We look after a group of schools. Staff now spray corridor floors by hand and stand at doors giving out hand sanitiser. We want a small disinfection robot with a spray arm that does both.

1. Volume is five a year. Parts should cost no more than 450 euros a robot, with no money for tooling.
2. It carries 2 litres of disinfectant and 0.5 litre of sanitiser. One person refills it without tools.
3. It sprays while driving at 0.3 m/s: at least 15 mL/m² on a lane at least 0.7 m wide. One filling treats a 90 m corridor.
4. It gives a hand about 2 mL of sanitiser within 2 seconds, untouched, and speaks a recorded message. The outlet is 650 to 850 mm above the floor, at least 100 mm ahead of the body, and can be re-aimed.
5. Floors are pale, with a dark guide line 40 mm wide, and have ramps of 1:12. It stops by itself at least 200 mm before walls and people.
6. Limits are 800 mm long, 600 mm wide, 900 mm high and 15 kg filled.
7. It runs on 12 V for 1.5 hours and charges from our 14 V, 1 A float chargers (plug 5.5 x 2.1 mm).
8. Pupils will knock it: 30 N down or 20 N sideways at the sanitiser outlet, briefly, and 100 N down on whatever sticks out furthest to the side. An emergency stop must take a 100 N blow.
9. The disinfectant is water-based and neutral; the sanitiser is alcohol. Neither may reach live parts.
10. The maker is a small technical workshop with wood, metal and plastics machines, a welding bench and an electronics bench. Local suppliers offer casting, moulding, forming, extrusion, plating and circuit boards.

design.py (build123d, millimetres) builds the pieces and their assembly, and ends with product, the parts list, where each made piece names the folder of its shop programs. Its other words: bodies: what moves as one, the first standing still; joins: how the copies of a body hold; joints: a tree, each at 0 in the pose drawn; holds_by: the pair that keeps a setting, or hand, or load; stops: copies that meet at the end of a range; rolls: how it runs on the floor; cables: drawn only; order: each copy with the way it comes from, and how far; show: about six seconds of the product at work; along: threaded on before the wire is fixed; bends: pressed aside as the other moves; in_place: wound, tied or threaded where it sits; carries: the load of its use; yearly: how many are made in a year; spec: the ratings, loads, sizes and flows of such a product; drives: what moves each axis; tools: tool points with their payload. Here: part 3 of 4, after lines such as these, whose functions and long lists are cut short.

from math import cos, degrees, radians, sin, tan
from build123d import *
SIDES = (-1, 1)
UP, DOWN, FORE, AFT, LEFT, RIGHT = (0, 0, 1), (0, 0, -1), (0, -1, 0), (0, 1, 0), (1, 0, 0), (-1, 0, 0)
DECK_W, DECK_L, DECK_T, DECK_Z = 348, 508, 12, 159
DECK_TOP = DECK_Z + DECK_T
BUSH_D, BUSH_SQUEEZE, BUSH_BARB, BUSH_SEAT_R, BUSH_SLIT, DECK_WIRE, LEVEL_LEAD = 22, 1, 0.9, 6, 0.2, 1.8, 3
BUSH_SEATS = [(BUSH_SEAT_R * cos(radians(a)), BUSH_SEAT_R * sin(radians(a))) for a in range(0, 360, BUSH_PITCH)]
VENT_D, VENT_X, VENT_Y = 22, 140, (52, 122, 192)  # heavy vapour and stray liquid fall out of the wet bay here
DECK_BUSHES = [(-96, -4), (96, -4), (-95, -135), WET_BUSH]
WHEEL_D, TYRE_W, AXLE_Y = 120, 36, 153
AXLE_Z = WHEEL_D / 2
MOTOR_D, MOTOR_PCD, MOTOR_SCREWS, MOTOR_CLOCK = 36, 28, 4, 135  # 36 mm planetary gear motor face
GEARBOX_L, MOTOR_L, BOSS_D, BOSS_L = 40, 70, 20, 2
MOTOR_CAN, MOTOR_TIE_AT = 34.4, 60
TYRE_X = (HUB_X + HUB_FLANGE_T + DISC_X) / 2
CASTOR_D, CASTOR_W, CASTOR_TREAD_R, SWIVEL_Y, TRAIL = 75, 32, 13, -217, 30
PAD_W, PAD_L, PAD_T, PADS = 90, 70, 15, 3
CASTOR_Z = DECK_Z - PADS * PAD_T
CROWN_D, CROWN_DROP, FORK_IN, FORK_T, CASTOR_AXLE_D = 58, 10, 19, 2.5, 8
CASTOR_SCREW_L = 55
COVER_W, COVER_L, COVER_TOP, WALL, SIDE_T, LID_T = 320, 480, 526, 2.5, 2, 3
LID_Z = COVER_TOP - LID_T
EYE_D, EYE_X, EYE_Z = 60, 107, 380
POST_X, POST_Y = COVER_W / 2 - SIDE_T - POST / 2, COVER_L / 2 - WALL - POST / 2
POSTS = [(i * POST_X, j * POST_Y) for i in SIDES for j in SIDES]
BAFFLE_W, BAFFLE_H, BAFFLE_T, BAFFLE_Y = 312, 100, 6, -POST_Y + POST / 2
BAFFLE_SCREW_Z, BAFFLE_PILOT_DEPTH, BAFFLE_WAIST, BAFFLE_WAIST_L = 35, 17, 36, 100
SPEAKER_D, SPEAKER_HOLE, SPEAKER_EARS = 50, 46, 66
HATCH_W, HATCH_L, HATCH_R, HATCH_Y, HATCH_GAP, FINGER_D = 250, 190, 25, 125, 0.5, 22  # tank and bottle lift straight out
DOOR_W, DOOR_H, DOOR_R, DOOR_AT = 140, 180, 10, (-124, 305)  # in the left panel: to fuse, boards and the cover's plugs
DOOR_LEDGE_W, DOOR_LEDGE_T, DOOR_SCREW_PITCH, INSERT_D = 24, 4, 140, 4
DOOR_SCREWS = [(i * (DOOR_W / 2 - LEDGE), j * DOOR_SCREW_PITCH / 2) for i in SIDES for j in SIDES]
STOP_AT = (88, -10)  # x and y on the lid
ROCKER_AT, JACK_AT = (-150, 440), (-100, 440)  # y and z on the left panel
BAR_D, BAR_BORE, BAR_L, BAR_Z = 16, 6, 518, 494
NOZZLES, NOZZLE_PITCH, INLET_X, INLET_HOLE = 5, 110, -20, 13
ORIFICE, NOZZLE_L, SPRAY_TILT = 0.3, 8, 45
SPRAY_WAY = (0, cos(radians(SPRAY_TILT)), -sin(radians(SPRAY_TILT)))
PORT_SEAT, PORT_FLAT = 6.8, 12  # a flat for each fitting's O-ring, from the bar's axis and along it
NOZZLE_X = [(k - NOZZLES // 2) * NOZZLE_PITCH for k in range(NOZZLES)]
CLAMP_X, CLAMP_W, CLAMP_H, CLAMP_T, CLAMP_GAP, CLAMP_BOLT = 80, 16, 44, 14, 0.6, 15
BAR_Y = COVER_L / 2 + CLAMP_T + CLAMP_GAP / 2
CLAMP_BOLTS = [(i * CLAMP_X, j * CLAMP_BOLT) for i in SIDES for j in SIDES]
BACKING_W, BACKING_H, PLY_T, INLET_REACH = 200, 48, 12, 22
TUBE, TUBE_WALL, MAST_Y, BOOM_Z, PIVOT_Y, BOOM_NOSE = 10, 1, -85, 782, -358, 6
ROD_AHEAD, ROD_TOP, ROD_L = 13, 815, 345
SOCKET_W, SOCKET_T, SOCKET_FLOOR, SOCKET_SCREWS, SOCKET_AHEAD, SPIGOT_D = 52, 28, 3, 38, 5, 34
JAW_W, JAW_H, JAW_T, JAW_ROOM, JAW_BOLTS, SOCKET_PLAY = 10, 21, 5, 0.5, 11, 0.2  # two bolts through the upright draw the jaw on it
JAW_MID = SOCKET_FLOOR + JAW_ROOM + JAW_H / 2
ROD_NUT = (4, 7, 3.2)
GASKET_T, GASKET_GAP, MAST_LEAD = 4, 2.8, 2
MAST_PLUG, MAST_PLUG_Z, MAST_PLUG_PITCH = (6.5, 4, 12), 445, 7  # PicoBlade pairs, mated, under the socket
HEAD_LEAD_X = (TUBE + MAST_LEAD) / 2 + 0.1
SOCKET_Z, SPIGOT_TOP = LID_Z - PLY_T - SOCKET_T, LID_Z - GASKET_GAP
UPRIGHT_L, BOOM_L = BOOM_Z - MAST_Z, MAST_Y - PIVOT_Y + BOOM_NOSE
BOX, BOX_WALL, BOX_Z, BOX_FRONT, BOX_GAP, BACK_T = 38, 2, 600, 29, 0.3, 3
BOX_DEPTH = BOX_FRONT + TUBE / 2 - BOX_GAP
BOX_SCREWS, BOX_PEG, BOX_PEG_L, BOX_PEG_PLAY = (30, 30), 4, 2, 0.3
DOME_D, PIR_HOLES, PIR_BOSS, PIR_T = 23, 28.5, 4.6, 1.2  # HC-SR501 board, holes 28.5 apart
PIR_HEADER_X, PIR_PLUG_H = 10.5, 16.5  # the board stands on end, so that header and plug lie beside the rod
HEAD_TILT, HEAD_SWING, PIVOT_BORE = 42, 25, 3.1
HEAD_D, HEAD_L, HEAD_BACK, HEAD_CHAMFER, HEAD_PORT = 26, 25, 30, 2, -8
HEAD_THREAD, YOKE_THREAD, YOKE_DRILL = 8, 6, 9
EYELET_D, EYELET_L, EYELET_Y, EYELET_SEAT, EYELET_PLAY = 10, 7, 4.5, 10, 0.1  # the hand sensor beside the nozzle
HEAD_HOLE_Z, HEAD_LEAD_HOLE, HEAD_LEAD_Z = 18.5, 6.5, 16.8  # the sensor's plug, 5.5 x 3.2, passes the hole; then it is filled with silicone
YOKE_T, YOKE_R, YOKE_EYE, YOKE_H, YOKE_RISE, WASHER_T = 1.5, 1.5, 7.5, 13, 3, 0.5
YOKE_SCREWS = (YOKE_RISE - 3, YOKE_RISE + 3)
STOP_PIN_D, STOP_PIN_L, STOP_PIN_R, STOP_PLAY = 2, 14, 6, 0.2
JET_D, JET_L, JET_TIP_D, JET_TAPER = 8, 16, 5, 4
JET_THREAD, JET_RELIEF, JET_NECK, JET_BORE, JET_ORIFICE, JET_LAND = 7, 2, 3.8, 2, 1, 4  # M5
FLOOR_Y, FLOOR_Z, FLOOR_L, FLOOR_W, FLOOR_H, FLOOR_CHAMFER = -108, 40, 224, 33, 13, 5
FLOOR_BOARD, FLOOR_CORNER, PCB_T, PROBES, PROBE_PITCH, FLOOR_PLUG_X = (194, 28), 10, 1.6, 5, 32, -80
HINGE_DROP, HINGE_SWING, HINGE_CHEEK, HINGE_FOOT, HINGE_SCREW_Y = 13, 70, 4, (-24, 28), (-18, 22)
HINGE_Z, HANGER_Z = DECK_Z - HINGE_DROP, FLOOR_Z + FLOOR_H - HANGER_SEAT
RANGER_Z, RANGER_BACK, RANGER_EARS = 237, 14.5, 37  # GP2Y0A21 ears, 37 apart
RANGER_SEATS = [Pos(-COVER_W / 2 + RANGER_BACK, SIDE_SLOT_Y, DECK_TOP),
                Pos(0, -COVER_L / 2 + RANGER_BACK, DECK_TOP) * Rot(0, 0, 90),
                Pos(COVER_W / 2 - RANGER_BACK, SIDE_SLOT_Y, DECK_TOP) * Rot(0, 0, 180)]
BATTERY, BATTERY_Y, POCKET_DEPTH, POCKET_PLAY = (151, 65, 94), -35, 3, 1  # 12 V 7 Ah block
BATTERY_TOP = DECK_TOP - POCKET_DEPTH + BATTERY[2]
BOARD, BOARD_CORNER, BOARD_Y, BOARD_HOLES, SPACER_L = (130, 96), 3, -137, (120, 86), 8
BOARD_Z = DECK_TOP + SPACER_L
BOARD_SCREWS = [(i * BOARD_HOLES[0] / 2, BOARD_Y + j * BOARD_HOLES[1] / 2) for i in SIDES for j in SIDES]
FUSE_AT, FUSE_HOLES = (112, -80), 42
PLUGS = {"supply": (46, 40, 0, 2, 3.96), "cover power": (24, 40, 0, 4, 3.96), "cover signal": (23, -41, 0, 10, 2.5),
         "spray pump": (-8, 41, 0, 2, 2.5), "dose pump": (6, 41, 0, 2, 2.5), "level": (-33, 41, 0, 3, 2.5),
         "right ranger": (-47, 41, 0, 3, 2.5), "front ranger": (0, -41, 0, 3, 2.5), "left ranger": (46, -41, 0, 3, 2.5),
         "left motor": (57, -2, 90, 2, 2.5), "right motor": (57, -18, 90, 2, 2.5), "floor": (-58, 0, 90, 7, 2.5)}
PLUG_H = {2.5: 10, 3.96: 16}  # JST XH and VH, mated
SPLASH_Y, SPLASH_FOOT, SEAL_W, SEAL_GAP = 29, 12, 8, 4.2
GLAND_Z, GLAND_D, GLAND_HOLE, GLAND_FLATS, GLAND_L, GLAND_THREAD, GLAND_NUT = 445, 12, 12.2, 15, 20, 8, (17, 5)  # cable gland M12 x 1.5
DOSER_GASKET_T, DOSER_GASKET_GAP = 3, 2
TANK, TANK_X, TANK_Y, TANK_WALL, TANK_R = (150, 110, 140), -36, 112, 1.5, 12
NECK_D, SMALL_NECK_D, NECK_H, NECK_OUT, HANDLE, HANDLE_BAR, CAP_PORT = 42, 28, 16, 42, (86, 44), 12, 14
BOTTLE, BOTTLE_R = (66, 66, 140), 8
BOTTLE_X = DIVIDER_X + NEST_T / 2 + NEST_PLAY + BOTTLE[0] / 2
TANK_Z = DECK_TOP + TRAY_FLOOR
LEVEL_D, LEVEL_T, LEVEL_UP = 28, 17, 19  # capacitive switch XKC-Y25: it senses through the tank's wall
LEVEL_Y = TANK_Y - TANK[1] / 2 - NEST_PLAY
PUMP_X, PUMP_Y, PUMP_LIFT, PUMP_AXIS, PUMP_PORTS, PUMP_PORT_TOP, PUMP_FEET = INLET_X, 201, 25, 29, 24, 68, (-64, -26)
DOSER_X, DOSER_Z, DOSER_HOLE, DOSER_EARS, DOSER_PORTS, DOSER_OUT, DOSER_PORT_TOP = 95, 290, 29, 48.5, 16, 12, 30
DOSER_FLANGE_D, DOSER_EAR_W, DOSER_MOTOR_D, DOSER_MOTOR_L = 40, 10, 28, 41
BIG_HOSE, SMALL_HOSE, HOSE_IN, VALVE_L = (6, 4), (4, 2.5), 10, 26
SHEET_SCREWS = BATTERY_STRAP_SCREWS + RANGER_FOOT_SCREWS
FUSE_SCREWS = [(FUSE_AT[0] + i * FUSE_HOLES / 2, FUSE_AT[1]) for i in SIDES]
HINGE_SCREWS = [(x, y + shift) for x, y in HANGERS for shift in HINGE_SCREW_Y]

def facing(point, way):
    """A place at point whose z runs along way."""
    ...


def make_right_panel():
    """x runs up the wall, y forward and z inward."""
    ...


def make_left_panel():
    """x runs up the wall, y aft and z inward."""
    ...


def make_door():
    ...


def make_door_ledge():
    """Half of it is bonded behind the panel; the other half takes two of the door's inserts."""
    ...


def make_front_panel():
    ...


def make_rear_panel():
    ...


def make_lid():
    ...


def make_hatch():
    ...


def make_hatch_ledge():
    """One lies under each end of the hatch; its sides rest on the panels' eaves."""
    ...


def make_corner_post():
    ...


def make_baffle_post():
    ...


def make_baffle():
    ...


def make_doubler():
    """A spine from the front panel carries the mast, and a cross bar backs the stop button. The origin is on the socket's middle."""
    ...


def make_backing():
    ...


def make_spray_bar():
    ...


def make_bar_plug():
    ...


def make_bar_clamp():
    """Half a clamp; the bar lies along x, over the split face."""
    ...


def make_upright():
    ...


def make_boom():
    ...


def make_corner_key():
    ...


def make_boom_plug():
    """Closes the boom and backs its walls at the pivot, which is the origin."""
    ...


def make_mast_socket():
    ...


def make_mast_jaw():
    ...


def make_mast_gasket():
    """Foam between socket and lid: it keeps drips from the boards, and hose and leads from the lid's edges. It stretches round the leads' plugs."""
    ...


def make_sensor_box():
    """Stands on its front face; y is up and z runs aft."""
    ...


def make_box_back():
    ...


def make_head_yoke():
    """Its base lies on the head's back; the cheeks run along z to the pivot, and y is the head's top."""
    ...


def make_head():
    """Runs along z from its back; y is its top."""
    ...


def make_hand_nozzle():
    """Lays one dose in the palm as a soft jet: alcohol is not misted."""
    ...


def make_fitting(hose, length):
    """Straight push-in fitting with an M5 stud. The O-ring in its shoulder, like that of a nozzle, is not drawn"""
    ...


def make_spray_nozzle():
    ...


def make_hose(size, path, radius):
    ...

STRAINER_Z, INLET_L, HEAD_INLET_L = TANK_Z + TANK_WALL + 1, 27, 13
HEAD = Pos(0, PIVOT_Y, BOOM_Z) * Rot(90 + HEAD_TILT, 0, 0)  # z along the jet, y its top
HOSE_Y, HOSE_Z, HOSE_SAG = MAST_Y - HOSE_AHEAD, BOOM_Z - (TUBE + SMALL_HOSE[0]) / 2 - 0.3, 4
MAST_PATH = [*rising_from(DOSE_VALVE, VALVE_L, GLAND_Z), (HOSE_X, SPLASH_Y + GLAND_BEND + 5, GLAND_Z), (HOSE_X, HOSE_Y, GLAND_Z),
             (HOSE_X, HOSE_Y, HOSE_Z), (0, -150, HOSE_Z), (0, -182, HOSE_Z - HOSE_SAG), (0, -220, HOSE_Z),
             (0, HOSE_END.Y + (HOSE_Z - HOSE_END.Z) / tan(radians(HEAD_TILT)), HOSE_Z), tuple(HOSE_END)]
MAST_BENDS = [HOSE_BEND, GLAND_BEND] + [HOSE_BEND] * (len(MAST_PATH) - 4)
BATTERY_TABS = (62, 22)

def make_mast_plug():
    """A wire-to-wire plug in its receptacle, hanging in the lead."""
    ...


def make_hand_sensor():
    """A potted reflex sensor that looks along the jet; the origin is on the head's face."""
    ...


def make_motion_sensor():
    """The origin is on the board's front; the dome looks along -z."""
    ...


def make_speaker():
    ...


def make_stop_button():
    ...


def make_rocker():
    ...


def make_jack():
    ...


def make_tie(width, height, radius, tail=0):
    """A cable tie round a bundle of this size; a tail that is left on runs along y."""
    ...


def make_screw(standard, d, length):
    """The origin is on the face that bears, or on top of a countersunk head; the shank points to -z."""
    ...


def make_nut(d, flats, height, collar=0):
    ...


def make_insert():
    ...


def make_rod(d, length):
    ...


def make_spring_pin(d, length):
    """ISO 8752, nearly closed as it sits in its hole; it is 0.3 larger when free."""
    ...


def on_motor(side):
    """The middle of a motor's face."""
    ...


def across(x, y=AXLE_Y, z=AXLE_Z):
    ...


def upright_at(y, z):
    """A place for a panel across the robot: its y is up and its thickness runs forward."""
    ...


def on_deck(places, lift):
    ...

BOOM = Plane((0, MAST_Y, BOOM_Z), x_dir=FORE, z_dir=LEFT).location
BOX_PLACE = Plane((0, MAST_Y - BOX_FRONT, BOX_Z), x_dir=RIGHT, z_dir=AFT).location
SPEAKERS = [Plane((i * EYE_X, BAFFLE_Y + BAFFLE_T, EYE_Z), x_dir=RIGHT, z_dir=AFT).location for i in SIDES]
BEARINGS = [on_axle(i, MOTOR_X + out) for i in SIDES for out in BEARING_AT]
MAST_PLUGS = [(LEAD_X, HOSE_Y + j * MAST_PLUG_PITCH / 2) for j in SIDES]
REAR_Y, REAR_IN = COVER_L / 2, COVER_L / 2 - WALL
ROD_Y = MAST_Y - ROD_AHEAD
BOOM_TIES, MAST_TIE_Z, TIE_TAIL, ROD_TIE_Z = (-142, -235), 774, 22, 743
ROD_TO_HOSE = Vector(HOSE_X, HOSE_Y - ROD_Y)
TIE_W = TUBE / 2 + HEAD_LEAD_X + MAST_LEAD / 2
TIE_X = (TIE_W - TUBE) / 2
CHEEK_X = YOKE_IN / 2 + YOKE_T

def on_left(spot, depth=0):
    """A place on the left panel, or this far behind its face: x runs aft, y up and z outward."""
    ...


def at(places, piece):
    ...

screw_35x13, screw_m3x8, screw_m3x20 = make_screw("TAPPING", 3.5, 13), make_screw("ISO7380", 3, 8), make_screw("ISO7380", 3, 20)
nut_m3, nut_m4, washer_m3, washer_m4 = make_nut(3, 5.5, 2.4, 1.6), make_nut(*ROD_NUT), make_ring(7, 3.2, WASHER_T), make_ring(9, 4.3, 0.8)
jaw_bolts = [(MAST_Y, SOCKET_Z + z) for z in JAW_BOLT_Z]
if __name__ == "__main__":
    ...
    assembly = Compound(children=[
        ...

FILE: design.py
        make_hose(SMALL_HOSE, MAST_PATH, MAST_BENDS),  # Mast hose-1

        Plane((-COVER_W / 2, 0, DECK_TOP), x_dir=UP, z_dir=LEFT).location * make_right_panel(),  # Right panel-1
        Plane((COVER_W / 2, 0, DECK_TOP), x_dir=UP, z_dir=RIGHT).location * make_left_panel(),  # Left panel-1
        upright_at(-REAR_IN, DECK_TOP) * make_front_panel(),  # Front panel-1
        upright_at(REAR_Y, DECK_TOP) * make_rear_panel(),  # Rear panel-1
        Pos(0, 0, LID_Z) * make_lid(),  # Lid-1
        *at([Pos(0, HATCH_Y + j * HATCH_L / 2, LID_Z - SIDE_T) for j in SIDES], make_hatch_ledge()),  # Hatch ledge
        Pos(0, HATCH_Y, LID_Z) * make_hatch(),  # Hatch-1
        *at([on_left(DOOR_AT, SIDE_T + DOOR_LEDGE_T) * Rot(0, 0, turn) * Pos(-DOOR_W / 2, 0) for turn in (0, 180)], make_door_ledge()),  # Door ledge
        *at([on_left(DOOR_AT, SIDE_T + DOOR_LEDGE_T) * Pos(p) * Rot(180, 0, 0) for p in DOOR_SCREWS], make_insert()),  # Door insert
        on_left(DOOR_AT, SIDE_T) * make_door(),  # Door-1

        *at([on_left(DOOR_AT) * Pos(p) for p in DOOR_SCREWS], make_screw("ISO7380", 3, 6)),  # Door screw
        *at(on_deck(POSTS[::2], 0), make_baffle_post()),  # Baffle post
        *at(on_deck(POSTS[1::2], 0), make_corner_post()),  # Corner post
        *at([facing((x, y, DECK_Z), DOWN) for x, y in POSTS], make_screw("TAPPING", 4.2, 45)),  # Cover screw
        upright_at(BAFFLE_Y + BAFFLE_T, EYE_Z) * make_baffle(),  # Baffle-1
        *at([facing((i * POST_X, BAFFLE_Y + BAFFLE_T, EYE_Z + j * BAFFLE_SCREW_Z), AFT) for i in SIDES for j in SIDES], make_screw("TAPPING", 3.5, 22)),  # Baffle screw
        *at(SPEAKERS, make_speaker()),  # Speaker
        *at([p * facing((0, j * SPEAKER_EARS / 2, -BAFFLE_T), DOWN) for p in SPEAKERS for j in SIDES], make_screw("ISO4762", 3, 12)),  # Speaker screw
        *at([p * Pos(0, j * SPEAKER_EARS / 2, 1.5) for p in SPEAKERS for j in SIDES], nut_m3),  # Speaker nut
        Pos(*STOP_AT, COVER_TOP) * make_stop_button(),  # Stop button-1
        facing((*STOP_AT, LID_Z), DOWN) * make_nut(22, 27, 6),  # Stop nut-1
        on_left(ROCKER_AT) * make_rocker(),  # Main switch-1
        on_left(JACK_AT) * make_jack(),  # Charge socket-1
        on_left(JACK_AT, SIDE_T) * Rot(180, 0, 0) * make_nut(8, 13, 4),  # Socket nut-1

        upright_at(REAR_IN, BAR_Z) * make_backing(),  # Backing-1
        *at([Pos(i * CLAMP_X, BAR_Y + j * (BAR_Y - REAR_Y), BAR_Z) * Rot(90 * j, 0, 0) for j in SIDES for i in SIDES], make_bar_clamp()),  # Bar clamp
        *at([facing((x, 2 * BAR_Y - REAR_Y, BAR_Z + z), AFT) for x, z in CLAMP_BOLTS], make_screw("ISO4762", 4, 50)),  # Clamp bolt
        *at([facing((x, REAR_IN - PLY_T, BAR_Z + z), FORE) for x, z in CLAMP_BOLTS], washer_m4),  # Clamp washer
        *at([facing((x, REAR_IN - PLY_T - 0.8, BAR_Z + z), FORE) for x, z in CLAMP_BOLTS], make_nut(4, 7, 3.2, 1.8)),  # Clamp nut
        Pos(0, BAR_Y, BAR_Z) * make_spray_bar(),  # Spray bar-1
        *at([facing((i * BAR_L / 2, BAR_Y, BAR_Z), (-i, 0, 0)) for i in SIDES], make_bar_plug()),  # Bar plug
        *at([facing((x, BAR_Y, BAR_Z), SPRAY_WAY) * Pos(0, 0, PORT_SEAT) for x in NOZZLE_X], make_spray_nozzle()),  # Spray nozzle
        facing((INLET_X, BAR_Y - PORT_SEAT, BAR_Z), FORE) * make_fitting(BIG_HOSE, INLET_L),  # Bar inlet-1

        Pos(0, MAST_Y - SOCKET_AHEAD, LID_Z - PLY_T) * make_doubler(),  # Doubler-1
        Pos(0, MAST_Y, LID_Z - (GASKET_GAP + GASKET_T) / 2) * make_mast_gasket(),  # Mast gasket-1
        Pos(0, MAST_Y, SOCKET_Z) * make_mast_socket(),  # Mast socket-1
        *at([facing((0, MAST_Y - SOCKET_AHEAD, SOCKET_Z), DOWN) * p for p in GridLocations(SOCKET_SCREWS, SOCKET_SCREWS, 2, 2)], make_screw("TAPPING", 3.5, 38)),  # Socket screw
        Plane((-(TUBE + JAW_T) / 2, MAST_Y, SOCKET_Z + JAW_MID), x_dir=UP, z_dir=RIGHT).location * make_mast_jaw(),  # Mast jaw-1
        *at([facing((-TUBE / 2 - JAW_T, *p), RIGHT) for p in jaw_bolts], make_screw("ISO4762", 3, 45)),  # Jaw bolt
        *at([facing((SOCKET_W / 2, *p), LEFT) for p in jaw_bolts], washer_m3),  # Jaw washer
        *at([facing((SOCKET_W / 2 + WASHER_T, *p), LEFT) for p in jaw_bolts], nut_m3),  # Jaw nut
        Plane((0, MAST_Y, BOOM_Z), x_dir=DOWN, z_dir=RIGHT).location * make_upright(),  # Upright-1
        BOOM * make_boom(),  # Boom-1
        BOOM * make_corner_key(),  # Corner key-1
        BOOM * Pos(BOOM_L - BOOM_NOSE, 0) * make_boom_plug(),  # Boom plug-1
        Pos(0, ROD_Y, ROD_TOP) * make_rod(4, ROD_L),  # Tie rod-1
        *at([Pos(0, ROD_Y, BOOM_Z + TUBE / 2), facing((0, ROD_Y, BOOM_Z - TUBE / 2), DOWN), Pos(0, ROD_Y, SPIGOT_TOP - ROD_NUT[2])], nut_m4),  # Rod nut
        facing((0, ROD_Y, SOCKET_Z - 0.8), DOWN) * make_nut(4, 7, 3.2, 1.8),  # Rod lock nut-1
        facing((0, ROD_Y, SOCKET_Z), DOWN) * washer_m4,  # Rod washer-1
        BOX_PLACE * make_sensor_box(),  # Sensor box-1
        BOX_PLACE * Pos(0, 0, BOX_DEPTH + BOX_GAP) * make_box_back(),  # Box back-1
        *at([BOX_PLACE * Pos(0, 0, BOX_DEPTH + BOX_GAP + BACK_T) * p for p in GridLocations(*BOX_SCREWS, 2, 2)], make_screw("TAPPING", 2.2, 9.5)),  # Box screw
        BOX_PLACE * Pos(0, 0, BOX_WALL + PIR_BOSS) * make_motion_sensor(),  # Motion sensor-1
        *at([BOX_PLACE * Pos(0, j * PIR_HOLES / 2, BOX_WALL + PIR_BOSS + PIR_T) for j in SIDES], make_screw("TAPPING", 2.2, 6.5)),  # Sensor screw
        *at([Pos(TIE_X, 0) * upright_at(y, BOOM_Z - SMALL_HOSE[0] / 2 - 0.2) for y in BOOM_TIES], make_tie(TIE_W, TUBE + SMALL_HOSE[0] + 0.6, 0.1)),  # Hose tie
        Pos(TIE_X, MAST_Y, MAST_TIE_Z) * make_tie(TIE_W, TUBE, 0.1, TIE_TAIL),  # Mast tie-1
        Plane(Vector(0, ROD_Y, ROD_TIE_Z) + ROD_TO_HOSE / 2, x_dir=ROD_TO_HOSE, z_dir=UP).location * make_tie(ROD_TO_HOSE.length + SMALL_HOSE[0], SMALL_HOSE[0], 1.95),  # Rod tie-1
        *at([Pos(x, y, MAST_PLUG_Z) for x, y in MAST_PLUGS], make_mast_plug()),  # Mast plug

        across(-STOP_PIN_L / 2, PIVOT_Y + STOP_PIN_R, BOOM_Z) * make_spring_pin(STOP_PIN_D, STOP_PIN_L),  # Stop pin-1
        HEAD * Pos(0, 0, HEAD_BACK) * Rot(0, 180, 0) * make_head_yoke(),  # Head yoke-1
        HEAD * Pos(0, 0, HEAD_BACK) * make_head(),  # Head-1
        *at([HEAD * facing((0, y, HEAD_BACK - YOKE_T), DOWN) for y in YOKE_SCREWS], make_screw("ISO7380", 3, 6)),  # Yoke screw
        HEAD * facing((0, HEAD_PORT, HEAD_BACK), DOWN) * make_fitting(SMALL_HOSE, HEAD_INLET_L),  # Head inlet-1
        HEAD * Pos(0, EYELET_Y, HEAD_BACK + HEAD_L) * make_hand_sensor(),  # Hand sensor-1
        HEAD * Pos(0, HEAD_PORT, HEAD_BACK + HEAD_L) * make_hand_nozzle(),  # Hand nozzle-1
        *at([facing((i * TUBE / 2, PIVOT_Y, BOOM_Z), (i, 0, 0)) for i in SIDES], washer_m3),  # Friction washer
        facing((-CHEEK_X, PIVOT_Y, BOOM_Z), RIGHT) * screw_m3x20,  # Pivot bolt-1
        facing((CHEEK_X, PIVOT_Y, BOOM_Z), LEFT) * washer_m3,  # Wave washer-1
        facing((CHEEK_X + WASHER_T, PIVOT_Y, BOOM_Z), LEFT) * nut_m3,  # Pivot nut-1
    ])


# ---------------------------------------------------------------- Cables

def lead(d, finish, *corners, radius=40, ends_on=("frame", 0)):
    """A cable along these corners, each rounded as widely as its neighbours allow; so many of its last points move with the body named."""
    corners = [Vector(c) for c in corners]
    legs = [b - a for a, b in zip(corners, corners[1:])]
    points = [(corners[0], legs[0])]
    for k, (a, b) in enumerate(zip(legs, legs[1:])):
        back = min(radius * tan(radians(a.get_angle(b) / 2)), a.length * (0.48 if k else 0.95), b.length * (0.48 if k < len(legs) - 2 else 0.95))
        points += [(corners[k + 1] - a.normalized() * back, a), (corners[k + 1] + b.normalized() * back, b)]
    points.append((corners[-1], legs[-1]))
    points = [now for before, now in zip([None] + points, points) if not before or (now[0] - before[0]).length > 0.01]
    through = [["frame", [round(v, 2) for v in p], [round(v, 4) for v in way.normalized()]] for p, way in points]
    for point in through[len(through) - ends_on[1]:]:
        point[0] = ends_on[0]
    return {"d": d, "finish": finish, "through": through}


def from_plug(name, height, shift=0):
    """Two corners: on a plug of the controller, shifted along its row."""
    x, y, turn, _, pitch = PLUGS[name]
    x, y = (x, BOARD_Y + y + shift) if turn else (x + shift, BOARD_Y + y)
    return (x, y, BOARD_Z + PCB_T + PLUG_H[pitch]), (x, y, height)


def pair(plug, height, *corners, shift=0):
    """A red and a black wire side by side, from a plug of the controller along these corners."""
    return [lead(1.6, colour, *from_plug(plug, height + k, shift + 1.25 * k), *[(x + 1.25 * k, y, z + k) for x, y, z in corners]) for k, colour in ((-1, RED), (1, BLACK))]


def through_deck(bush, seat, height, low):
    """Three corners: over, in and under one of a bush's seats; None is the one in its middle."""
    x, y = (a + b for a, b in zip(DECK_BUSHES[bush], (0, 0) if seat is None else BUSH_SEATS[seat]))
    return (x, y, height), (x, y, DECK_Z + DECK_T / 2), (x, y, low)


def aft_from_bush(bush, seat, height):
    """Through a bush, and aft close under the deck until it is past the folded floor bar."""
    corners = through_deck(bush, seat, height, DECK_Z - 16)
    return *corners, (corners[-1][0], 30, DECK_Z - 16)


def to_motor(side, pole):
    """Along the can under its tie, and back to a tab."""
    r, turn = (MOTOR_CAN + DECK_WIRE) / 2, -MOTOR_L - 22
    way = [(r, pole, -36), (r, pole, -MOTOR_TIE_AT), (r, pole, turn), (0, 12 * pole, turn), (0, 12 * pole, -MOTOR_L - 5)]
    return [(on_motor(side) * Pos(p)).position for p in way]


def floor_wire(pin, finish, seat, low, *loop):
    """From pin to pin through the front bush, and in a loop that lets the bar fold aft."""
    shift, height = (pin - 4) * 2.5, 208 + 2 * pin
    return lead(DECK_WIRE, finish, *from_plug("floor", height, shift), *through_deck(2, seat, height, low), *loop,
                (FLOOR_PLUG_X + shift, FLOOR_Y, 66), (FLOOR_PLUG_X + shift, FLOOR_Y, FLOOR_Z + PLUG_H[2.5]), ends_on=("floor bar", 3))


def down_the_mast(j):
    """From the floor of the sensor box to a mast plug."""
    (x, y), way = MAST_PLUGS[j > 0], HOSE_Y + j * MAST_LEAD / 2
    return (x, way, BOX_Z - 12), (x, way, SOCKET_Z - 8), (x, y, SOCKET_Z - 18), (x, y, MAST_PLUG_Z + MAST_PLUG[2])


def to_left(spot, depth, shift=0):
    return (COVER_W / 2 - depth - 45, spot[0] + shift, spot[1]), (COVER_W / 2 - depth, spot[0] + shift, spot[1])


def to_speaker(side, shift):
    x = side * EYE_X + shift
    return (x, -170, EYE_Z), (x, BAFFLE_Y + BAFFLE_T + 20, EYE_Z)


def in_box(*points):
    return [(BOX_PLACE * Pos(p)).position for p in points]


def on_head(*points):
    return [(HEAD * Pos(0, y, HEAD_BACK + z)).position for y, z in points]


def from_battery(pole, height):
    x, y = BATTERY_TABS[0], BATTERY_Y - pole * BATTERY_TABS[1]
    return (x, y, BATTERY_TOP + 7), (x, y, height)


def at_fuse(end):
    x, y, z = FUSE_AT[0] + 7 * end, FUSE_AT[1] + 7, DECK_TOP + 12
    return (x, y, z), (x, y + 18, z)


def ranger_wires(seat, hand, plug, *way):
    """Three wires that hang behind the slot, pass the bracket's stem on one hand, and run to a plug."""
    wires = []
    for k, pin, colour in ((-1, -1, RED), (0, 1, BLACK), (1, 0, YELLOW)):
        loop = [(-3.5, 2 * k, RANGER_Z - DECK_TOP - 12.4), (-3.5, 2 * k, 42), (-7, -hand * 10 + 5 * k, 16 + 3 * k), (-7, hand * (20 + 2 * k), 10 + 2 * k), (30, hand * (24 + 2 * k), 16)]
        wires.append(lead(1.4, colour, *[(seat * Pos(p)).position for p in loop], *[(x, y, z + 2 * k) for x, y, z in way], *from_plug(plug, 222 + 2 * pin, 2.5 * pin)[::-1]))
    return wires


RED, YELLOW, BLACK, GREY = "#b8323c plastic", "#cfc545 plastic", "black plastic", "light grey plastic"
PUMP_LEADS = (PUMP_X - 76, PUMP_Y, DECK_TOP + PUMP_LIFT + PUMP_AXIS)

# Rails: battery 12 V 7 Ah -> 7.5 A fuse -> controller -> main switch -> controller (6 A at most), in AWG 16 wire (1.25 mm2).
#   Charge socket: to the battery through a diode and a 2 A resettable fuse, so that its pin is dead; for a 14 V 1 A float charger.
#   12 V switched: from the relay, whose coil runs through the stop button; feeds both wheel bridges and both pumps.
#   Pushed by hand, the wheel motors generate: a diode returns that from the bridges' rail to the battery, past the open relay and switch.
#   5 V, 1 A: from the regulator; feeds the Nano, the voice module and all sensors.
#   Each branch has a resettable fuse: wheels 1.6 A, spray pump 1.5 A, dose pump 0.5 A, regulator 0.75 A, stop loop 0.1 A.
# Wheel motors, 0.8 A rated: a DRV8231A each on the controller (3.7 A, set to chop at 1.9 A), 0.34 mm2 wires. No brakes, no encoders.
#   Each bridge mirrors its winding's own current, in the pulse and between pulses, to A3 or A4: the push is 21 N an ampere at any duty.
#   Together the two take 0.4 A on the level, 0.6 A in a start and 0.9 A up a ramp of 1:12, which is taken at steady speed.
#   Over 1.05 A for 0.1 s is a collision: a push of 14 N, where 20 N at the head would lift the castor.
#   So is a stall at a creep: a wheel whose back voltage (duty x battery less 5.2 ohm x current) stays under half of what is asked for 0.2 s.
#   Either brakes the wheels and drops the relay, and with it the pumps.
# Spray pump 0.8 A and dose pump 0.3 A: a MOSFET and a pair of wires each.
# The leads of spray pump and level switch leave the wet bay through the deck, and hang in a drip loop under the splash wall.
# The cover hangs on three plugs of three sizes: switch and socket; stop button, speakers and mast; dose pump.
# Stop button: normally closed, a pair of wires. A7 reads the switched rail: it gauges the battery, and nothing restarts after a stop.
# Rangers: A0 to A2, three wires each; the front one calls the halt at 450 mm, so that the nozzle stands 230 short at any tilt.
#   A ranger's pins are 1 signal (yellow), 2 ground (black), 3 supply (red); its plug on the controller has 1 supply, 2 signal, 3 ground.
# Floor board: D0, D4, D7, D8 to its converter and D13 to its lamps, seven wires of one length.
# Motion sensor: D2, a three-core lead to its mast plug, which is turned the other way round from the hand sensor's.
#   It only starts the greeting while the robot stands.
# Hand sensor: D12, a three-core lead to its mast plug. Under way it halts the robot before
#   whatever comes within 120 mm of the head; at rest, after the greeting, it starts a dose.
# Level switch: A6, three-core lead. Speakers: in series on the voice module.
# The battery's tabs take insulated receptacles. These, crimps and the single cores at the ends of the grey leads are not drawn
cables = [
    lead(2.6, RED, *from_battery(1, 295), (105, -55, 295), *at_fuse(-1)[::-1]),
    lead(2.6, RED, *at_fuse(1), (122, -55, 250), (80, -85, 250), *from_plug("supply", 250, -2)[::-1]),
    lead(2.6, BLACK, *from_battery(-1, 305), (48, -60, 305), *from_plug("supply", 290, 2)[::-1]),
    lead(2.6, RED, *from_plug("cover power", 420, 6), *to_left(ROCKER_AT, 17, 3.5)),
    lead(2.6, RED, *from_plug("cover power", 428, -6), *to_left(ROCKER_AT, 17, -3.5)),
    lead(2, RED, *from_plug("cover power", 404, 2), *to_left(JACK_AT, 13, 1.5)),
    lead(2, BLACK, *from_plug("cover power", 412, -2), *to_left(JACK_AT, 13, -1.5)),
    *[lead(1.6, colour, *from_plug("cover signal", 455 + k, -10 + 1.25 * k), (STOP_AT[0] + 3 * k, STOP_AT[1], 455 + k), (STOP_AT[0] + 3 * k, STOP_AT[1], COVER_TOP - 42))
      for k, colour in ((-1, RED), (1, BLACK))],
    lead(DECK_WIRE, RED, *from_plug("left motor", 225, -1.25), (90, -110, 225), *aft_from_bush(1, 3, 225), (70, 75, 85), *to_motor(1, 1)),
    lead(DECK_WIRE, BLACK, *from_plug("left motor", 229, 1.25), (92, -106, 229), *aft_from_bush(1, 5, 229), (74, 75, 95), *to_motor(1, -1)),
    lead(DECK_WIRE, RED, *from_plug("right motor", 250, -1.25), (-100, -80, 250), *aft_from_bush(0, 7, 215), (-66, 80, 86), *to_motor(-1, 1)),
    lead(DECK_WIRE, BLACK, *from_plug("right motor", 254, 1.25), (-104, -88, 254), *aft_from_bush(0, 0, 219), (-70, 70, 85), *to_motor(-1, -1)),
    floor_wire(1, BLACK, 7, 134, (22, -126, 134), (22, -122, 92), (-52, -120, 62)),
    *[floor_wire(2 + k, YELLOW, 6 - k, 98 - 6 * k, (-100, -26 - 2 * k, 84 - 6 * k), (-64, -26 - 2 * k, 62 - 5 * k), (-72, -84, 60 + 2 * k)) for k in range(3)],
    *[floor_wire(5 + k, YELLOW, 3 - k, 138 - 3 * k, (-106 + 3 * k, 4 - 3 * k, 134 - 3 * k), (-98, -30, 90 + 4 * k), (-90, -84, 80 + 3 * k)) for k in range(2)],
    floor_wire(7, RED, 0, 138, (26, -122, 138), (26, -118, 96), (-46, -118, 67)),
    *ranger_wires(RANGER_SEATS[0], -1, "right ranger", (-105, -85, 205)),
    *ranger_wires(RANGER_SEATS[1], -1, "front ranger"),
    *ranger_wires(RANGER_SEATS[2], 1, "left ranger", (142, -70, 200), (142, -175, 205)),
    lead(1.6, RED, *from_plug("cover signal", 340, 11.25), (70, -150, 360), *to_speaker(1, 4)),
    lead(1.6, YELLOW, *to_speaker(1, -4)[::-1], *to_speaker(-1, 4)),
    lead(1.6, BLACK, *from_plug("cover signal", 340, 8.75), (-70, -150, 360), *to_speaker(-1, -4)),
    *[lead(MAST_LEAD, GREY, *from_plug("cover signal", 370 + 4 * j, 1.25 + 3.75 * j), (x, y, 400), (x, y, MAST_PLUG_Z)) for j, (x, y) in zip(SIDES, MAST_PLUGS)],
    lead(MAST_LEAD, GREY, *down_the_mast(-1)[::-1], *in_box((PIR_HEADER_X, -3.9, 18)), radius=12),
    lead(MAST_LEAD, GREY, *down_the_mast(1)[::-1], *in_box((3, -4, 22), (-HEAD_LEAD_X - 1, 4, 22), (-HEAD_LEAD_X, 14, BOX_FRONT)), (HEAD_LEAD_X, MAST_Y, BOOM_Z),
         (HEAD_LEAD_X, PIVOT_Y + 45, BOOM_Z), (HEAD_LEAD_X, PIVOT_Y + 3, BOOM_Z + 11), *on_head((HEAD_D / 2 + 5, HEAD_LEAD_Z), (EYELET_Y + 2, HEAD_LEAD_Z)), radius=8, ends_on=("head", 3)),
    *[lead(DECK_WIRE, colour, *from_plug("spray pump", 236 + 2 * k, 1.25 * k), (-92, -78, 236 + 2 * k), *aft_from_bush(0, dry, 236 + 2 * k), (-118, 42, 104 + 4 * k),
           *through_deck(3, wet, PUMP_LEADS[2] + k, 104 + 4 * k)[::-1], (-VENT_X + 2 * k, PUMP_Y, PUMP_LEADS[2] + k), Vector(PUMP_LEADS) + Vector(0, 0, k))
      for k, colour, dry, wet in ((-1, RED, 4, 3), (1, BLACK, 3, 2))],
    *pair("dose pump", 325, (DOSER_X, -70, DOSER_Z), (DOSER_X, SPLASH_Y + DOSER_GASKET_GAP - DOSER_MOTOR_L, DOSER_Z)),
    lead(LEVEL_LEAD, GREY, *from_plug("level", 244), (-96, -82, 244), *aft_from_bush(0, None, 244), (-112, 46, 116), *through_deck(3, None, 240, 116)[::-1],
         (TANK_X, LEVEL_Y - LEVEL_T / 2, 240), (TANK_X, LEVEL_Y - LEVEL_T / 2, DECK_TOP + LEVEL_UP + LEVEL_D / 2), radius=20),
]


# ---------------------------------------------------------------- Product

def made(folder, material, finish, **more):
    return {"folder": folder, "material": material, "finish": finish, **more}


def unit(name, material, finish, grams, **more):
    return {"bought": name, "material": material, "finish": finish, "grams": grams, **more}


def thread(male, d, pitch, start, end):
    return {"male": male, "d": d, "pitch": pitch, "from": list(start), "to": list(end)}


def each(name, *numbers):
    """Copies of a piece: 1 to the number given, or from the first number to the second."""
    first, last = (1, *numbers)[-2:]
    return [f"{name}-{k}" for k in range(first, last + 1)]


def put(copies, way=None, travel=60):
    step = {"put": [copies] if isinstance(copies, str) else copies}
    return step | {"from": list(way), "travel": travel} if way else step


def group(name, *steps):
    return {"group": name, "steps": list(steps)}


def bearing(n):
    return [f"Bearing inner ring-{n}", f"Bearing outer ring-{n}"]


def drive_steps(n, out):
    return [
        group(f"drive {n}", put([f"Gear motor-{n}", f"Motor shaft-{n}"]), put(f"Stub axle-{n}", out), put(each("Motor screw", MOTOR_SCREWS * (n - 1) + 1, MOTOR_SCREWS * n), out)),
        put(f"@drive {n}", out, 140), put(each("Axle screw", 3 * n - 2, 3 * n), out, 80),
        group(f"hub {n}", put(f"Wheel hub-{n}"), put(bearing(2 * n - 1), [-v for v in out]), put(bearing(2 * n), out)),
        put(f"@hub {n}", out, 80), put(f"Axle circlip-{n}", out), put(f"Drive flange-{n}", out), put(f"Tyre-{n}", out, 80), put(f"Hub disc-{n}", out),
        put(each("Disc screw", 6 * n - 5, 6 * n), out),
    ]


def hinge_steps(n, out):
    """Each piece comes up from below, and then along the pivot."""
    return [{"put": [f"{name}-{n}"], "path": [[reach * v for v in out], [0, 45, 0], [0, 0, -170]]}
            for name, reach in (("Hanger washer", 15), ("Hinge bolt", 35), ("Hinge wave washer", -15), ("Hinge nut", -15))]


def ranger_steps(n, out):
    return [
        group(f"ranger {n}", put(f"Ranger bracket-{n}"), put(f"Ranger-{n}", out), put(each("Ranger screw", 2 * n - 1, 2 * n), out),
              put(each("Ranger nut", 2 * n - 1, 2 * n), [-v for v in out])),
        put(f"@ranger {n}", UP, 120),
    ]


def wheel_body(n):
    return [f"{name}-{n}" for name in ("Wheel hub", "Drive flange", "Motor shaft", "Tyre", "Hub disc")] + each("Disc screw", 6 * n - 5, 6 * n) + each("Bearing outer ring", 2 * n - 1, 2 * n)


PAINT, WHITE, ALU, BARE_WOOD = "#b2d8d8 paint", "#dde3df plastic", "aluminium", "pine"
# A tyre bears 41 N filled and 195 N with a lean on the spray bar's end; with 60 N sideways a wheel bearing then takes 420 N, of 2300 N static
MOTOR = "planetary gear motor 36 mm 12 V 100:1, 66 rpm, 1 N m at 0.8 A, stall 2.3 A, keyed 8 mm shaft on ball bearings, 120 N radial at 10 mm"
CASTOR_NAME, PUMP_NAME = "swivel plate castor 75 mm, 50 kg", "diaphragm pump 12 V 10 W, 330 mL/min at 3 bar, with bypass valve 3 bar and sealed pressure switch 4.5 bar"
DOSER_NAME = "peristaltic pump 12 V 4 W 100 mL/min"
BIG_COUPLING, SMALL_COUPLING = "self-sealing quick coupling, stem 6 to push-in 6", "self-sealing quick coupling, stem 4 to push-in 4"
JET_WAY = [0, -cos(radians(HEAD_TILT)), -sin(radians(HEAD_TILT))]
JET_BACK = [-v for v in JET_WAY]
JET_TIP = (HEAD * Pos(0, HEAD_PORT, HEAD_BACK + HEAD_L + JET_L)).position
CAP_THREAD = [thread(False, SMALL_NECK_D, 3, (0, 0, 0), (0, 0, -12))]
M5_STUD = [thread(True, 5, 0.8, (0, 0, 0), (0, 0, -4))]
PLUG_COPIES = each("Two-way plug", 4) + each("Three-way plug", 4) + ["Power plug-1", "Seven-way plug-1", "Cover power plug-1", "Cover signal plug-1"]
# The liquids' ways, before and after each quick coupling
LINES = [("Strainer-1", "Tank dip tube-1", "Pickup cap-1", "Spray coupling plug-1"),
         ("Spray coupling socket-1", "Suction hose-1", "Spray pump-1", "Spray valve-1", "Pressure hose-1", "Bar inlet-1"),
         ("Bottle dip tube-1", "Bottle cap-1", "Dose coupling plug-1"),
         ("Dose coupling socket-1", "Sanitiser hose-1", "Dose pump-1", "Dose valve-1", "Mast hose-1")]
STANDARD_PARTS = {
    "Rim screw": "WOOD 2.5x16", "Block screw": "WOOD 4x45", "Knee screw": "TAPPING 3.5x13", "Axle screw": "WOOD 3.5x20",
    "Motor screw": "ISO7380 M3x8", "Disc screw": "ISO7380 M3x12", "Castor screw": f"TAPPING 5.5x{CASTOR_SCREW_L}",
    "Baffle screw": "TAPPING 3.5x22", "Hanger screw": "ISO7380 M3x20", "Hanger washer": "ISO7089 M3", "Ranger screw": "ISO7380 M3x8",
    "Ranger nut": "ISO10511 M3", "Foot screw": "TAPPING 3.5x9.5", "Board screw": "TAPPING 2.9x19", "Deck screw": "TAPPING 3.5x13",
    "Doser screw": "ISO7380 M3x12", "Doser nut": "ISO10511 M3", "Cover screw": "TAPPING 4.2x45", "Speaker screw": "ISO4762 M3x12", "Speaker nut": "ISO10511 M3",
    "Main switch": "SWITCH rocker", "Charge socket": "JACK 5.5x2.1", "Socket nut": "ISO4035 M8x1", "Clamp bolt": "ISO4762 M4x50",
    "Clamp washer": "ISO7089 M4", "Clamp nut": "ISO10511 M4", "Socket screw": "TAPPING 3.5x38", "Tie rod": f"ROD M4x{ROD_L}",
    "Rod nut": "ISO4032 M4", "Rod lock nut": "ISO10511 M4", "Rod washer": "ISO7089 M4", "Box screw": "TAPPING 2.2x9.5", "Sensor screw": "TAPPING 2.2x6.5",
    "Yoke screw": "ISO7380 M3x6", "Friction washer": "NYLON M3", "Pivot bolt": "ISO7380 M3x20",
    "Wave washer": "DIN137 M3", "Pivot nut": "ISO10511 M3", "Jaw bolt": "ISO4762 M3x45", "Jaw washer": "ISO7089 M3", "Jaw nut": "ISO10511 M3",
    "Tray screw": "TAPPING 3.5x22", "Pump screw": "TAPPING 3.5x38", "Door insert": "INSERT M3x4", "Door screw": "ISO7380 M3x6",
    "Bearing inner ring": "BEARING 6804", "Bearing outer ring": "BEARING 6804", "Fork screw": "TAPPING 3.5x13", "Hinge bolt": "ISO4762 M3x25",
    "Hinge friction washer": "NYLON M3", "Hinge wave washer": "DIN137 M3", "Hinge nut": "ISO10511 M3",
}

product = {
    "name": "Corridor disinfection robot with spray arm",
    "yearly": 5,
    "pieces": {
        "Deck": made("deck", "plywood", "plywood"),
        "Side rim": made("side_rim", "aluminium 6063-T6", "#7d8384 paint"),
        "End rim": made("end_rim", "aluminium 6063-T6", "#7d8384 paint"),
        "Motor block": made("motor_block", "pine", BARE_WOOD),
        "Block knee": made("block_knee", "PETG", BLACK),
        "Stub axle": made("stub_axle", "aluminium 6061-T6", ALU),
        "Wheel hub": made("wheel_hub", "aluminium 6061-T6", ALU),
        "Drive flange": made("drive_flange", "aluminium 6061-T6", ALU),
        "Hub disc": made("hub_disc", "aluminium 5052-H32", "#868b85 paint"),
        "Castor pad": made("castor_pad", "plywood", BARE_WOOD),
        "Hanger": made("hanger", "aluminium 6061-T6", ALU),
        "Hanger fork": made("hanger_fork", "PETG", BLACK),
        "Floor bar": made("floor_bar", "PETG", WHITE),
        "Floor board": made("floor_board", "FR4", WHITE),
        "Ranger bracket": made("ranger_bracket", "aluminium 5052-H32", ALU),
        "Battery strap": made("battery_strap", "aluminium 5052-H32", ALU),
        "Strap pad": made("strap_pad", "foam", "black rubber"),
        "Controller": made("controller", "FR4", "green plastic"),
        "Splash wall": made("splash_wall", "ABS", "dark grey plastic"),
        "Wall seal": made("wall_seal", "foam", "black rubber"),
        "Dose gasket": made("dose_gasket", "foam", "black rubber"),
        "Drip tray": made("drip_tray", "PETG", BLACK),
        "Drain": made("drain", "PETG", BLACK),
        "Right panel": made("right_panel", "ABS", PAINT),
        "Left panel": made("left_panel", "ABS", PAINT),
        "Front panel": made("front_panel", "ABS", PAINT),
        "Rear panel": made("rear_panel", "ABS", PAINT),
        "Lid": made("lid", "ABS", PAINT),
        "Hatch": made("hatch", "ABS", PAINT),
        "Hatch ledge": made("hatch_ledge", "ABS", WHITE),
        "Door": made("door", "ABS", PAINT),
        "Door ledge": made("door_ledge", "ABS", WHITE),
        "Corner post": made("corner_post", "pine", BARE_WOOD),
        "Baffle post": made("baffle_post", "pine", BARE_WOOD),
        "Baffle": made("baffle", "plywood", "black paint"),
        "Backing": made("backing", "plywood", "plywood"),
        "Doubler": made("doubler", "plywood", "plywood"),
        "Bar clamp": made("bar_clamp", "PETG", WHITE),
        "Spray bar": made("spray_bar", "aluminium 6063-T6", "#dde3df paint"),
        "Bar plug": made("bar_plug", "PVC", WHITE),
        "Mast socket": made("mast_socket", "PETG", WHITE),
        "Mast jaw": made("mast_jaw", "aluminium 6061-T6", ALU),
        "Mast gasket": made("mast_gasket", "foam", "black rubber"),
        "Upright": made("upright", "aluminium 6063-T6", "#d3d9d6 paint"),
        "Boom": made("boom", "aluminium 6063-T6", "#d3d9d6 paint"),
        "Corner key": made("corner_key", "aluminium 6061-T6", ALU),
        "Boom plug": made("boom_plug", "PETG", WHITE),
        "Sensor box": made("sensor_box", "PETG", WHITE),
        "Box back": made("box_back", "PETG", WHITE),
        "Head yoke": made("head_yoke", "stainless steel 304", "stainless steel"),
        "Head": made("head", "aluminium 6061-T6", "#33383b anodised aluminium",
                     threads=[thread(False, 5, 0.8, (0, HEAD_PORT, HEAD_L), (0, HEAD_PORT, HEAD_L - HEAD_THREAD))]),
        "Hand nozzle": made("hand_nozzle", "stainless steel 303", "stainless steel", threads=[thread(True, 5, 0.8, (0, 0, -JET_RELIEF), (0, 0, -JET_THREAD))]),

        "Gear motor": unit(MOTOR, "steel", "blackened steel", 240, threads=[
            thread(False, 3, 0.5, p.position, p.position + Vector(0, 0, -5)) for p in PolarLocations(MOTOR_PCD / 2, MOTOR_SCREWS)]),
        "Motor shaft": unit(MOTOR, "steel", "steel", 17),
        "Axle circlip": unit("circlip DIN 471 20 x 1.2", "spring steel", "blackened steel", 1.3, flexible=True),
        "Tyre": unit("semi-pneumatic tyre 120 x 36, rim 60", "rubber", "black rubber", 190),
        "Castor plate": unit(CASTOR_NAME, "steel", "zinc steel", 110),
        "Castor fork": unit(CASTOR_NAME, "steel", "zinc steel", 150),
        "Castor wheel": unit(CASTOR_NAME, "PP", "#1b2358 plastic", 90),

        "Deck bush": unit("split cable bush with strain relief, 8 x 1.8 and 1 x 3, hole 22, wall 12", "rubber", "black rubber", 8),
        "Wall gland": unit("cable gland M12 x 1.5 for 3 to 6.5, IP68, with EPDM seals", "PA6", GREY, 3, threads=[thread(True, GLAND_D, 1.5, (0, 0, 0), (0, 0, -GLAND_THREAD))]),
        "Gland nut": unit("lock nut M12 x 1.5", "PA6", GREY, 0.8, threads=[thread(False, GLAND_D, 1.5, (0, 0, 0), (0, 0, GLAND_NUT[1]))]),
        "Floor probe": unit("reflex light sensor for 20 to 50 mm: SFH4350 and SFH309FA in a twin holder", "PC", GREY, 0.5),
        "Floor plug": unit("JST XH connector, 7 ways", "PA6", WHITE, 1),
        "Ranger": unit("infrared distance sensor GP2Y0A21 5 V, 100 to 800 mm", "ABS", BLACK, 4),
        "Battery": unit("sealed lead-acid battery 12 V 7 Ah", "ABS", "#26282a plastic", 2100),
        "Power plug": unit("JST VH connector, 2 ways, 10 A", "PA6", WHITE, 1.5),
        "Cover power plug": unit("JST VH connector, 4 ways, 10 A", "PA6", WHITE, 3),
        "Cover signal plug": unit("JST XH connector, 10 ways", "PA6", WHITE, 1.5),
        "Two-way plug": unit("JST XH connector, 2 ways, 3 A", "PA6", WHITE, 0.4),
        "Three-way plug": unit("JST XH connector, 3 ways", "PA6", WHITE, 0.5),
        "Seven-way plug": unit("JST XH connector, 7 ways", "PA6", WHITE, 1),
        "Mast plug": unit("Molex PicoBlade wire-to-wire connector, 3 ways, 1 A", "PA6", WHITE, 0.3),
        "Spacer": unit("nylon spacer 6 x 3.2 x 8", "PA6", WHITE, 0.2),
        "Fuse holder": unit("blade fuse holder 32 V 20 A", "PA6", BLACK, 10),
        "Fuse": unit("blade fuse 7.5 A", "PA6", "brown plastic", 1.5),
        "Tank": unit("HDPE twin-neck can 2 L with handle, necks 42 and 28", "HDPE", "#ecebe0 plastic", 140, threads=[
            thread(True, d, pitch, (x, 0, TANK[2] + NECK_H), (x, 0, TANK[2] + 2)) for x, d, pitch in ((NECK_OUT, NECK_D, 4), (-NECK_OUT, SMALL_NECK_D, 3))]),
        "Tank cap": unit("screw cap 42", "PP", "blue plastic", 7, threads=[thread(False, NECK_D, 4, (0, 0, 0), (0, 0, -12))]),
        "Pickup cap": unit("screw cap 28 with push-in bulkhead 6 and duckbill air inlet", "PP", "blue plastic", 6, threads=CAP_THREAD),
        "Bottle": unit("square HDPE bottle 0.5 L, neck 28", "HDPE", "#ecebe0 plastic", 38, threads=[
            thread(True, SMALL_NECK_D, 3, (0, 0, BOTTLE[2] + NECK_H), (0, 0, BOTTLE[2] + 2))]),
        "Bottle cap": unit("screw cap 28 with push-in bulkhead 4 and duckbill air inlet", "PP", "blue plastic", 5, threads=CAP_THREAD),
        "Tank dip tube": unit("PE hose 6 x 4", "LDPE", "clear", 2, flexible=True, tube=6),
        "Bottle dip tube": unit("PE hose 4 x 2.5", "LDPE", "clear", 1, flexible=True, tube=4),
        "Spray coupling plug": unit(BIG_COUPLING, "PP", WHITE, 3),
        "Spray coupling socket": unit(BIG_COUPLING, "PP", WHITE, 7),
        "Dose coupling plug": unit(SMALL_COUPLING, "PP", WHITE, 2),
        "Dose coupling socket": unit(SMALL_COUPLING, "PP", WHITE, 5),
        "Strainer": unit("suction strainer 200 mesh (0.075 mm), push-in 6", "stainless steel", "stainless steel", 15),
        "Level switch": unit("capacitive level switch XKC-Y25 5 V, potted", "ABS", WHITE, 18),
        "Spray pump": unit(PUMP_NAME, "PP", BLACK, 90),
        "Pump motor": unit(PUMP_NAME, "steel", "zinc steel", 170),
        "Pump foot": unit(PUMP_NAME, "PP", BLACK, 20),
        "Dose pump": unit(DOSER_NAME, "PP", "blue plastic", 25),
        "Dose motor": unit(DOSER_NAME, "steel", "zinc steel", 70),
        "Spray valve": unit("check valve, stem 6 to push-in 6", "PP", WHITE, 4),
        "Dose valve": unit("check valve, stem 4 to push-in 4", "PP", WHITE, 3),
        "Suction hose": unit("PE hose 6 x 4", "LDPE", "clear", 5, flexible=True, tube=6),
        "Pressure hose": unit("PE hose 6 x 4", "LDPE", "clear", 4, flexible=True, tube=6),
        "Sanitiser hose": unit("PE hose 4 x 2.5", "LDPE", "clear", 2, flexible=True, tube=4),
        "Mast hose": unit("PE hose 4 x 2.5", "LDPE", "#c4cac6 plastic", 6, flexible=True, tube=4),
        "Speaker": unit("speaker 50 mm 4 ohm 2 W", "steel", BLACK, 40),
        "Stop button": unit("emergency stop button 22 mm, latching, normally closed, 10 A", "PA6", "red plastic", 35, threads=[thread(True, 22, 1.5, (0, 0, 0), (0, 0, -16))]),
        "Stop nut": unit("panel nut M22 x 1.5", "PA6", BLACK, 2, threads=[thread(False, 22, 1.5, (0, 0, 0), (0, 0, 6))]),
        "Spray nozzle": unit(f"anti-drip cone nozzle M5 with O-ring, 40 degrees, orifice {ORIFICE}", "stainless steel", "stainless steel", 3, threads=M5_STUD),
        "Bar inlet": unit("long push-in fitting M5 to 6 with O-ring", "stainless steel", "stainless steel", 8, threads=M5_STUD),
        "Head inlet": unit("push-in fitting M5 to 4 with O-ring", "stainless steel", "stainless steel", 3, threads=M5_STUD),
        "Motion sensor": unit("passive infrared sensor HC-SR501 5 V", "HDPE", "#e6edf2 plastic", 6),
        "Hand sensor": unit("potted infrared reflex sensor for dispensers 5 V, modulated, 20 to 120 mm", "PC", BLACK, 1.5),
        "Stop pin": unit("spring pin ISO 8752 2 x 14", "stainless spring steel 301", "stainless steel", 0.2),
        "Hose tie": unit("cable tie 2.5 x 100", "PA6", WHITE, 0.2, flexible=True),
        "Mast tie": unit("cable tie 2.5 x 100", "PA6", WHITE, 0.2, flexible=True),
        "Rod tie": unit("cable tie 2.5 x 100", "PA6", WHITE, 0.1, flexible=True),
        "Motor tie": unit("cable tie 2.5 x 150", "PA6", BLACK, 0.3, flexible=True),
        **{name: {"bought": size} for name, size in STANDARD_PARTS.items()},
        **{name: {"bought": size, "finish": "zinc steel"} for name, size in STANDARD_PARTS.items() if size.startswith("ISO7380")},
    },
    "bodies": {
        "frame": ["Deck-1"],
        "right wheel": wheel_body(1),
        "left wheel": wheel_body(2),
        "castor fork": ["Castor fork-1"],
        "castor wheel": ["Castor wheel-1"],
        "floor bar": [*each("Hanger", 2), *each("Hanger screw", 2), "Floor bar-1", "Floor board-1", *each("Floor probe", PROBES), "Floor plug-1"],
        "head": ["Head yoke-1", "Head-1", *each("Yoke screw", 2), "Head inlet-1", "Hand nozzle-1", "Hand sensor-1", "Pivot bolt-1", "Wave washer-1", "Pivot nut-1"],
    },
    "joins": [
        *[[block, "Deck-1", "glue"] for block in each("Motor block", 2) + [f"Castor pad-{PADS}"]],
        *[[f"Castor pad-{n}", f"Castor pad-{n + 1}", "glue"] for n in range(1, PADS)],
        *[[bush, "Deck-1", "press"] for bush in each("Deck bush", len(DECK_BUSHES))],
        *[[part, "Floor board-1", "solder"] for part in each("Floor probe", PROBES) + ["Floor plug-1"]],
        *[[plug, "Controller-1", "solder"] for plug in PLUG_COPIES],
        ["Fuse-1", "Fuse holder-1", "press"],  # two blades in spring contacts
        ["Strap pad-1", "Battery strap-1", "glue"],
        *[["Splash wall-1", part, "glue"] for part in ("Right panel-1", "Left panel-1", "Hatch ledge-1", "Wall seal-1")],
        *[[f"Bearing outer ring-{k + 1}", f"Wheel hub-{1 + k // 2}", "press"] for k in range(len(BEARINGS))],
        *[[part, "Drip tray-1", "glue"] for part in each("Drain", 2) + ["Level switch-1"]],
        ["Tank-1", "Drip tray-1", "rests"], ["Bottle-1", "Drip tray-1", "rests"],
        *[["Hatch-1", seat, "rests"] for seat in each("Hatch ledge", 2) + ["Right panel-1", "Left panel-1"]],
        ["Pump motor-1", "Spray pump-1", "press"],  # sold screwed together
        # Valves, couplings and hoses sit in push-in ports with a collet and an O-ring
        *[[a, b, "press"] for line in LINES for a, b in zip(line, line[1:])],
        # ABS is cemented to ABS with solvent, and to wood with an elastic adhesive
        *[[f"{post}-{n}", panel, "glue"] for post, end in (("Baffle post", "Front panel-1"), ("Corner post", "Rear panel-1"))
          for n, side in ((1, "Right panel-1"), (2, "Left panel-1")) for panel in (end, side)],
        *[[part, "Lid-1", "glue"] for part in ("Right panel-1", "Left panel-1", "Front panel-1", "Rear panel-1", *each("Hatch ledge", 2), "Doubler-1")],
        ["Backing-1", "Rear panel-1", "glue"], ["Doubler-1", "Front panel-1", "glue"],
        *[[ledge, "Left panel-1", "glue"] for ledge in each("Door ledge", 2)],
        *[[insert, f"Door ledge-{1 + k // 2}", "press"] for k, insert in enumerate(each("Door insert", 4))],  # set hot
        ["Main switch-1", "Left panel-1", "snap"],  # by its own spring wings, which are not drawn
        *[[plug, "Spray bar-1", "glue"] for plug in each("Bar plug", 2)],
        ["Corner key-1", "Upright-1", "glue"], ["Corner key-1", "Boom-1", "glue"], ["Boom plug-1", "Boom-1", "glue"],
        ["Stop pin-1", "Boom-1", "press"], ["Hand sensor-1", "Head-1", "glue"], ["Mast tie-1", "Upright-1", "tie"], ["Rod tie-1", "Tie rod-1", "tie"],
        *[[tie, "Boom-1", "tie"] for tie in each("Hose tie", len(BOOM_TIES))],
        *[[f"Motor tie-{n}", f"Gear motor-{n}", "tie"] for n in (1, 2)],
    ],
    "joints": [
        {"name": "right wheel", "type": "hinge", "on": "frame", "moves": "right wheel", "at": [-TYRE_X, AXLE_Y, AXLE_Z], "axis": LEFT},
        {"name": "left wheel", "type": "hinge", "on": "frame", "moves": "left wheel", "at": [TYRE_X, AXLE_Y, AXLE_Z], "axis": LEFT},
        {"name": "castor swivel", "type": "hinge", "on": "frame", "moves": "castor fork", "at": [0, SWIVEL_Y, CASTOR_Z - CROWN_DROP], "axis": UP},
        {"name": "castor wheel", "type": "hinge", "on": "castor fork", "moves": "castor wheel", "at": [0, SWIVEL_Y + TRAIL, CASTOR_D / 2], "axis": LEFT},
        {"name": "head tilt", "type": "hinge", "on": "frame", "moves": "head", "at": [0, PIVOT_Y, BOOM_Z], "axis": LEFT,
         "range": [-HEAD_SWING, HEAD_SWING], "holds_by": ["Friction washer-2", "Head yoke-1"]},
        {"name": "floor bar fold", "type": "hinge", "on": "frame", "moves": "floor bar", "at": [0, FLOOR_Y, HINGE_Z], "axis": LEFT,
         "range": [0, HINGE_SWING], "holds_by": ["Hinge friction washer-2", "Hanger-1"]},
    ],
    "stops": [*[{"joint": "head tilt", "at": i * HEAD_SWING, "between": ["Head yoke-1", "Stop pin-1"]} for i in SIDES],
              *[{"joint": "floor bar fold", "at": end, "between": ["Hanger-1", "Hanger fork-1"]} for end in (0, HINGE_SWING)]],
    "bends": [["Mast hose-1", "Head inlet-1"]],  # the hose's end sits in the head's inlet, and bends as the head tilts
    "drives": [{"joint": name, "by": [f"Gear motor-{n}", f"Motor shaft-{n}"], "rated": 1, "peak": 2.4, "speed": 288, "brake": False}
               for n, name in ((1, "right wheel"), (2, "left wheel"))],
    "tools": [{"on": "Hand nozzle-1", "at": list(JET_TIP), "payload_kg": 0},
              {"on": "Tank-1", "at": [TANK_X, TANK_Y, TANK_Z + TANK[2] / 2], "payload_kg": 2},
              {"on": "Bottle-1", "at": [BOTTLE_X, TANK_Y, TANK_Z + BOTTLE[2] / 2], "payload_kg": 0.45}],
    "rolls": {"along": FORE, "wheels": [["right wheel", "Tyre-1"], ["left wheel", "Tyre-2"], ["castor wheel", "Castor wheel-1"]]},
    "carries": [{"on": ["Tank-1"], "newtons": 20}, {"on": ["Bottle-1"], "newtons": 4.5}],
    "cables": cables,
    # Machine screws without a lock nut get medium threadlocker; the hand nozzle gets thread sealant.
    # To fill or rinse: lift the hatch, part the coupling on tank or bottle, and lift it out.
    # To lift the cover: under the hatch, part the bottle's coupling and free the pressure hose from the bar's inlet, over the tray;
    # pull the three plugs behind the door, and undo the four screws.
    # The tie rod's lock nut is tightened against the nut in the socket, and its upper nuts against the boom where that lies: it bends nothing.
    "order": [
        put("Deck-1"),
        *[put(pad, DOWN, 80) for pad in each("Castor pad", PADS)[::-1]],
        put(["Castor plate-1", "Castor fork-1", "Castor wheel-1"], DOWN),
        *[{"put": each("Castor screw", n, n + 1), "path": [[0, 0, -CASTOR_SCREW_L - 2], [i * 60, 0, 0]]} for n, i in ((1, -1), (3, 1))],
        *[step for n, (strip, way) in enumerate((("Side rim-1", RIGHT), ("Side rim-2", LEFT), ("End rim-1", FORE), ("End rim-2", AFT)))
          for step in (put(strip, way), put(each("Rim screw", 2 * n + 1, 2 * n + 2), way))],
        put(each("Deck bush", len(DECK_BUSHES)), UP),
        put(each("Motor block", 2), DOWN, 170), put(each("Block screw", 4), UP),
        {"put": each("Block knee", 2), "path": [[0, 15, 0], [0, 0, -170]]}, put(each("Knee screw", 2), DOWN, 170), put(each("Knee screw", 3, 4), AFT, 120),
        *drive_steps(1, RIGHT), *drive_steps(2, LEFT), {"put": each("Motor tie", 2), "in_place": "tied"},
        group("floor bar", put("Floor board-1"), put(each("Floor probe", PROBES), DOWN), put("Floor plug-1", UP), put("Floor bar-1", UP),
              put(each("Hanger", 2), UP), put(each("Hanger screw", 2), DOWN),
              put(["Hinge friction washer-1", "Hinge friction washer-4"], RIGHT, 20), put(["Hinge friction washer-2", "Hinge friction washer-3"], LEFT, 20)),
        put(each("Hanger fork", 2), DOWN, 170), put(each("Fork screw", len(HINGE_SCREWS)), DOWN, 170),
        put("@floor bar", DOWN, 170), *hinge_steps(1, RIGHT), *hinge_steps(2, LEFT),

        group("tray", put("Drip tray-1"), put(each("Drain", 2), DOWN), put("Level switch-1", UP, 100)),
        put("@tray", UP, 120), put(each("Tray screw", 2), UP, 260), put(["Spray pump-1", "Pump motor-1", "Pump foot-1"], UP, 260), put(each("Pump screw", 4), UP, 260),
        put("Spray valve-1", UP, 200), put("Fuse holder-1", UP, 260), put(each("Deck screw", len(FUSE_SCREWS)), UP, 260),
        put("Battery-1", UP, 260),
        group("battery strap", put("Battery strap-1"), put("Strap pad-1", DOWN, 120)), put("@battery strap", UP, 260),
        *ranger_steps(1, RIGHT), *ranger_steps(2, FORE), *ranger_steps(3, LEFT),
        put(each("Foot screw", len(SHEET_SCREWS)), UP, 260),
        put(each("Spacer", len(BOARD_SCREWS)), UP, 260),
        group("controller", put("Controller-1"), put(PLUG_COPIES, UP)),
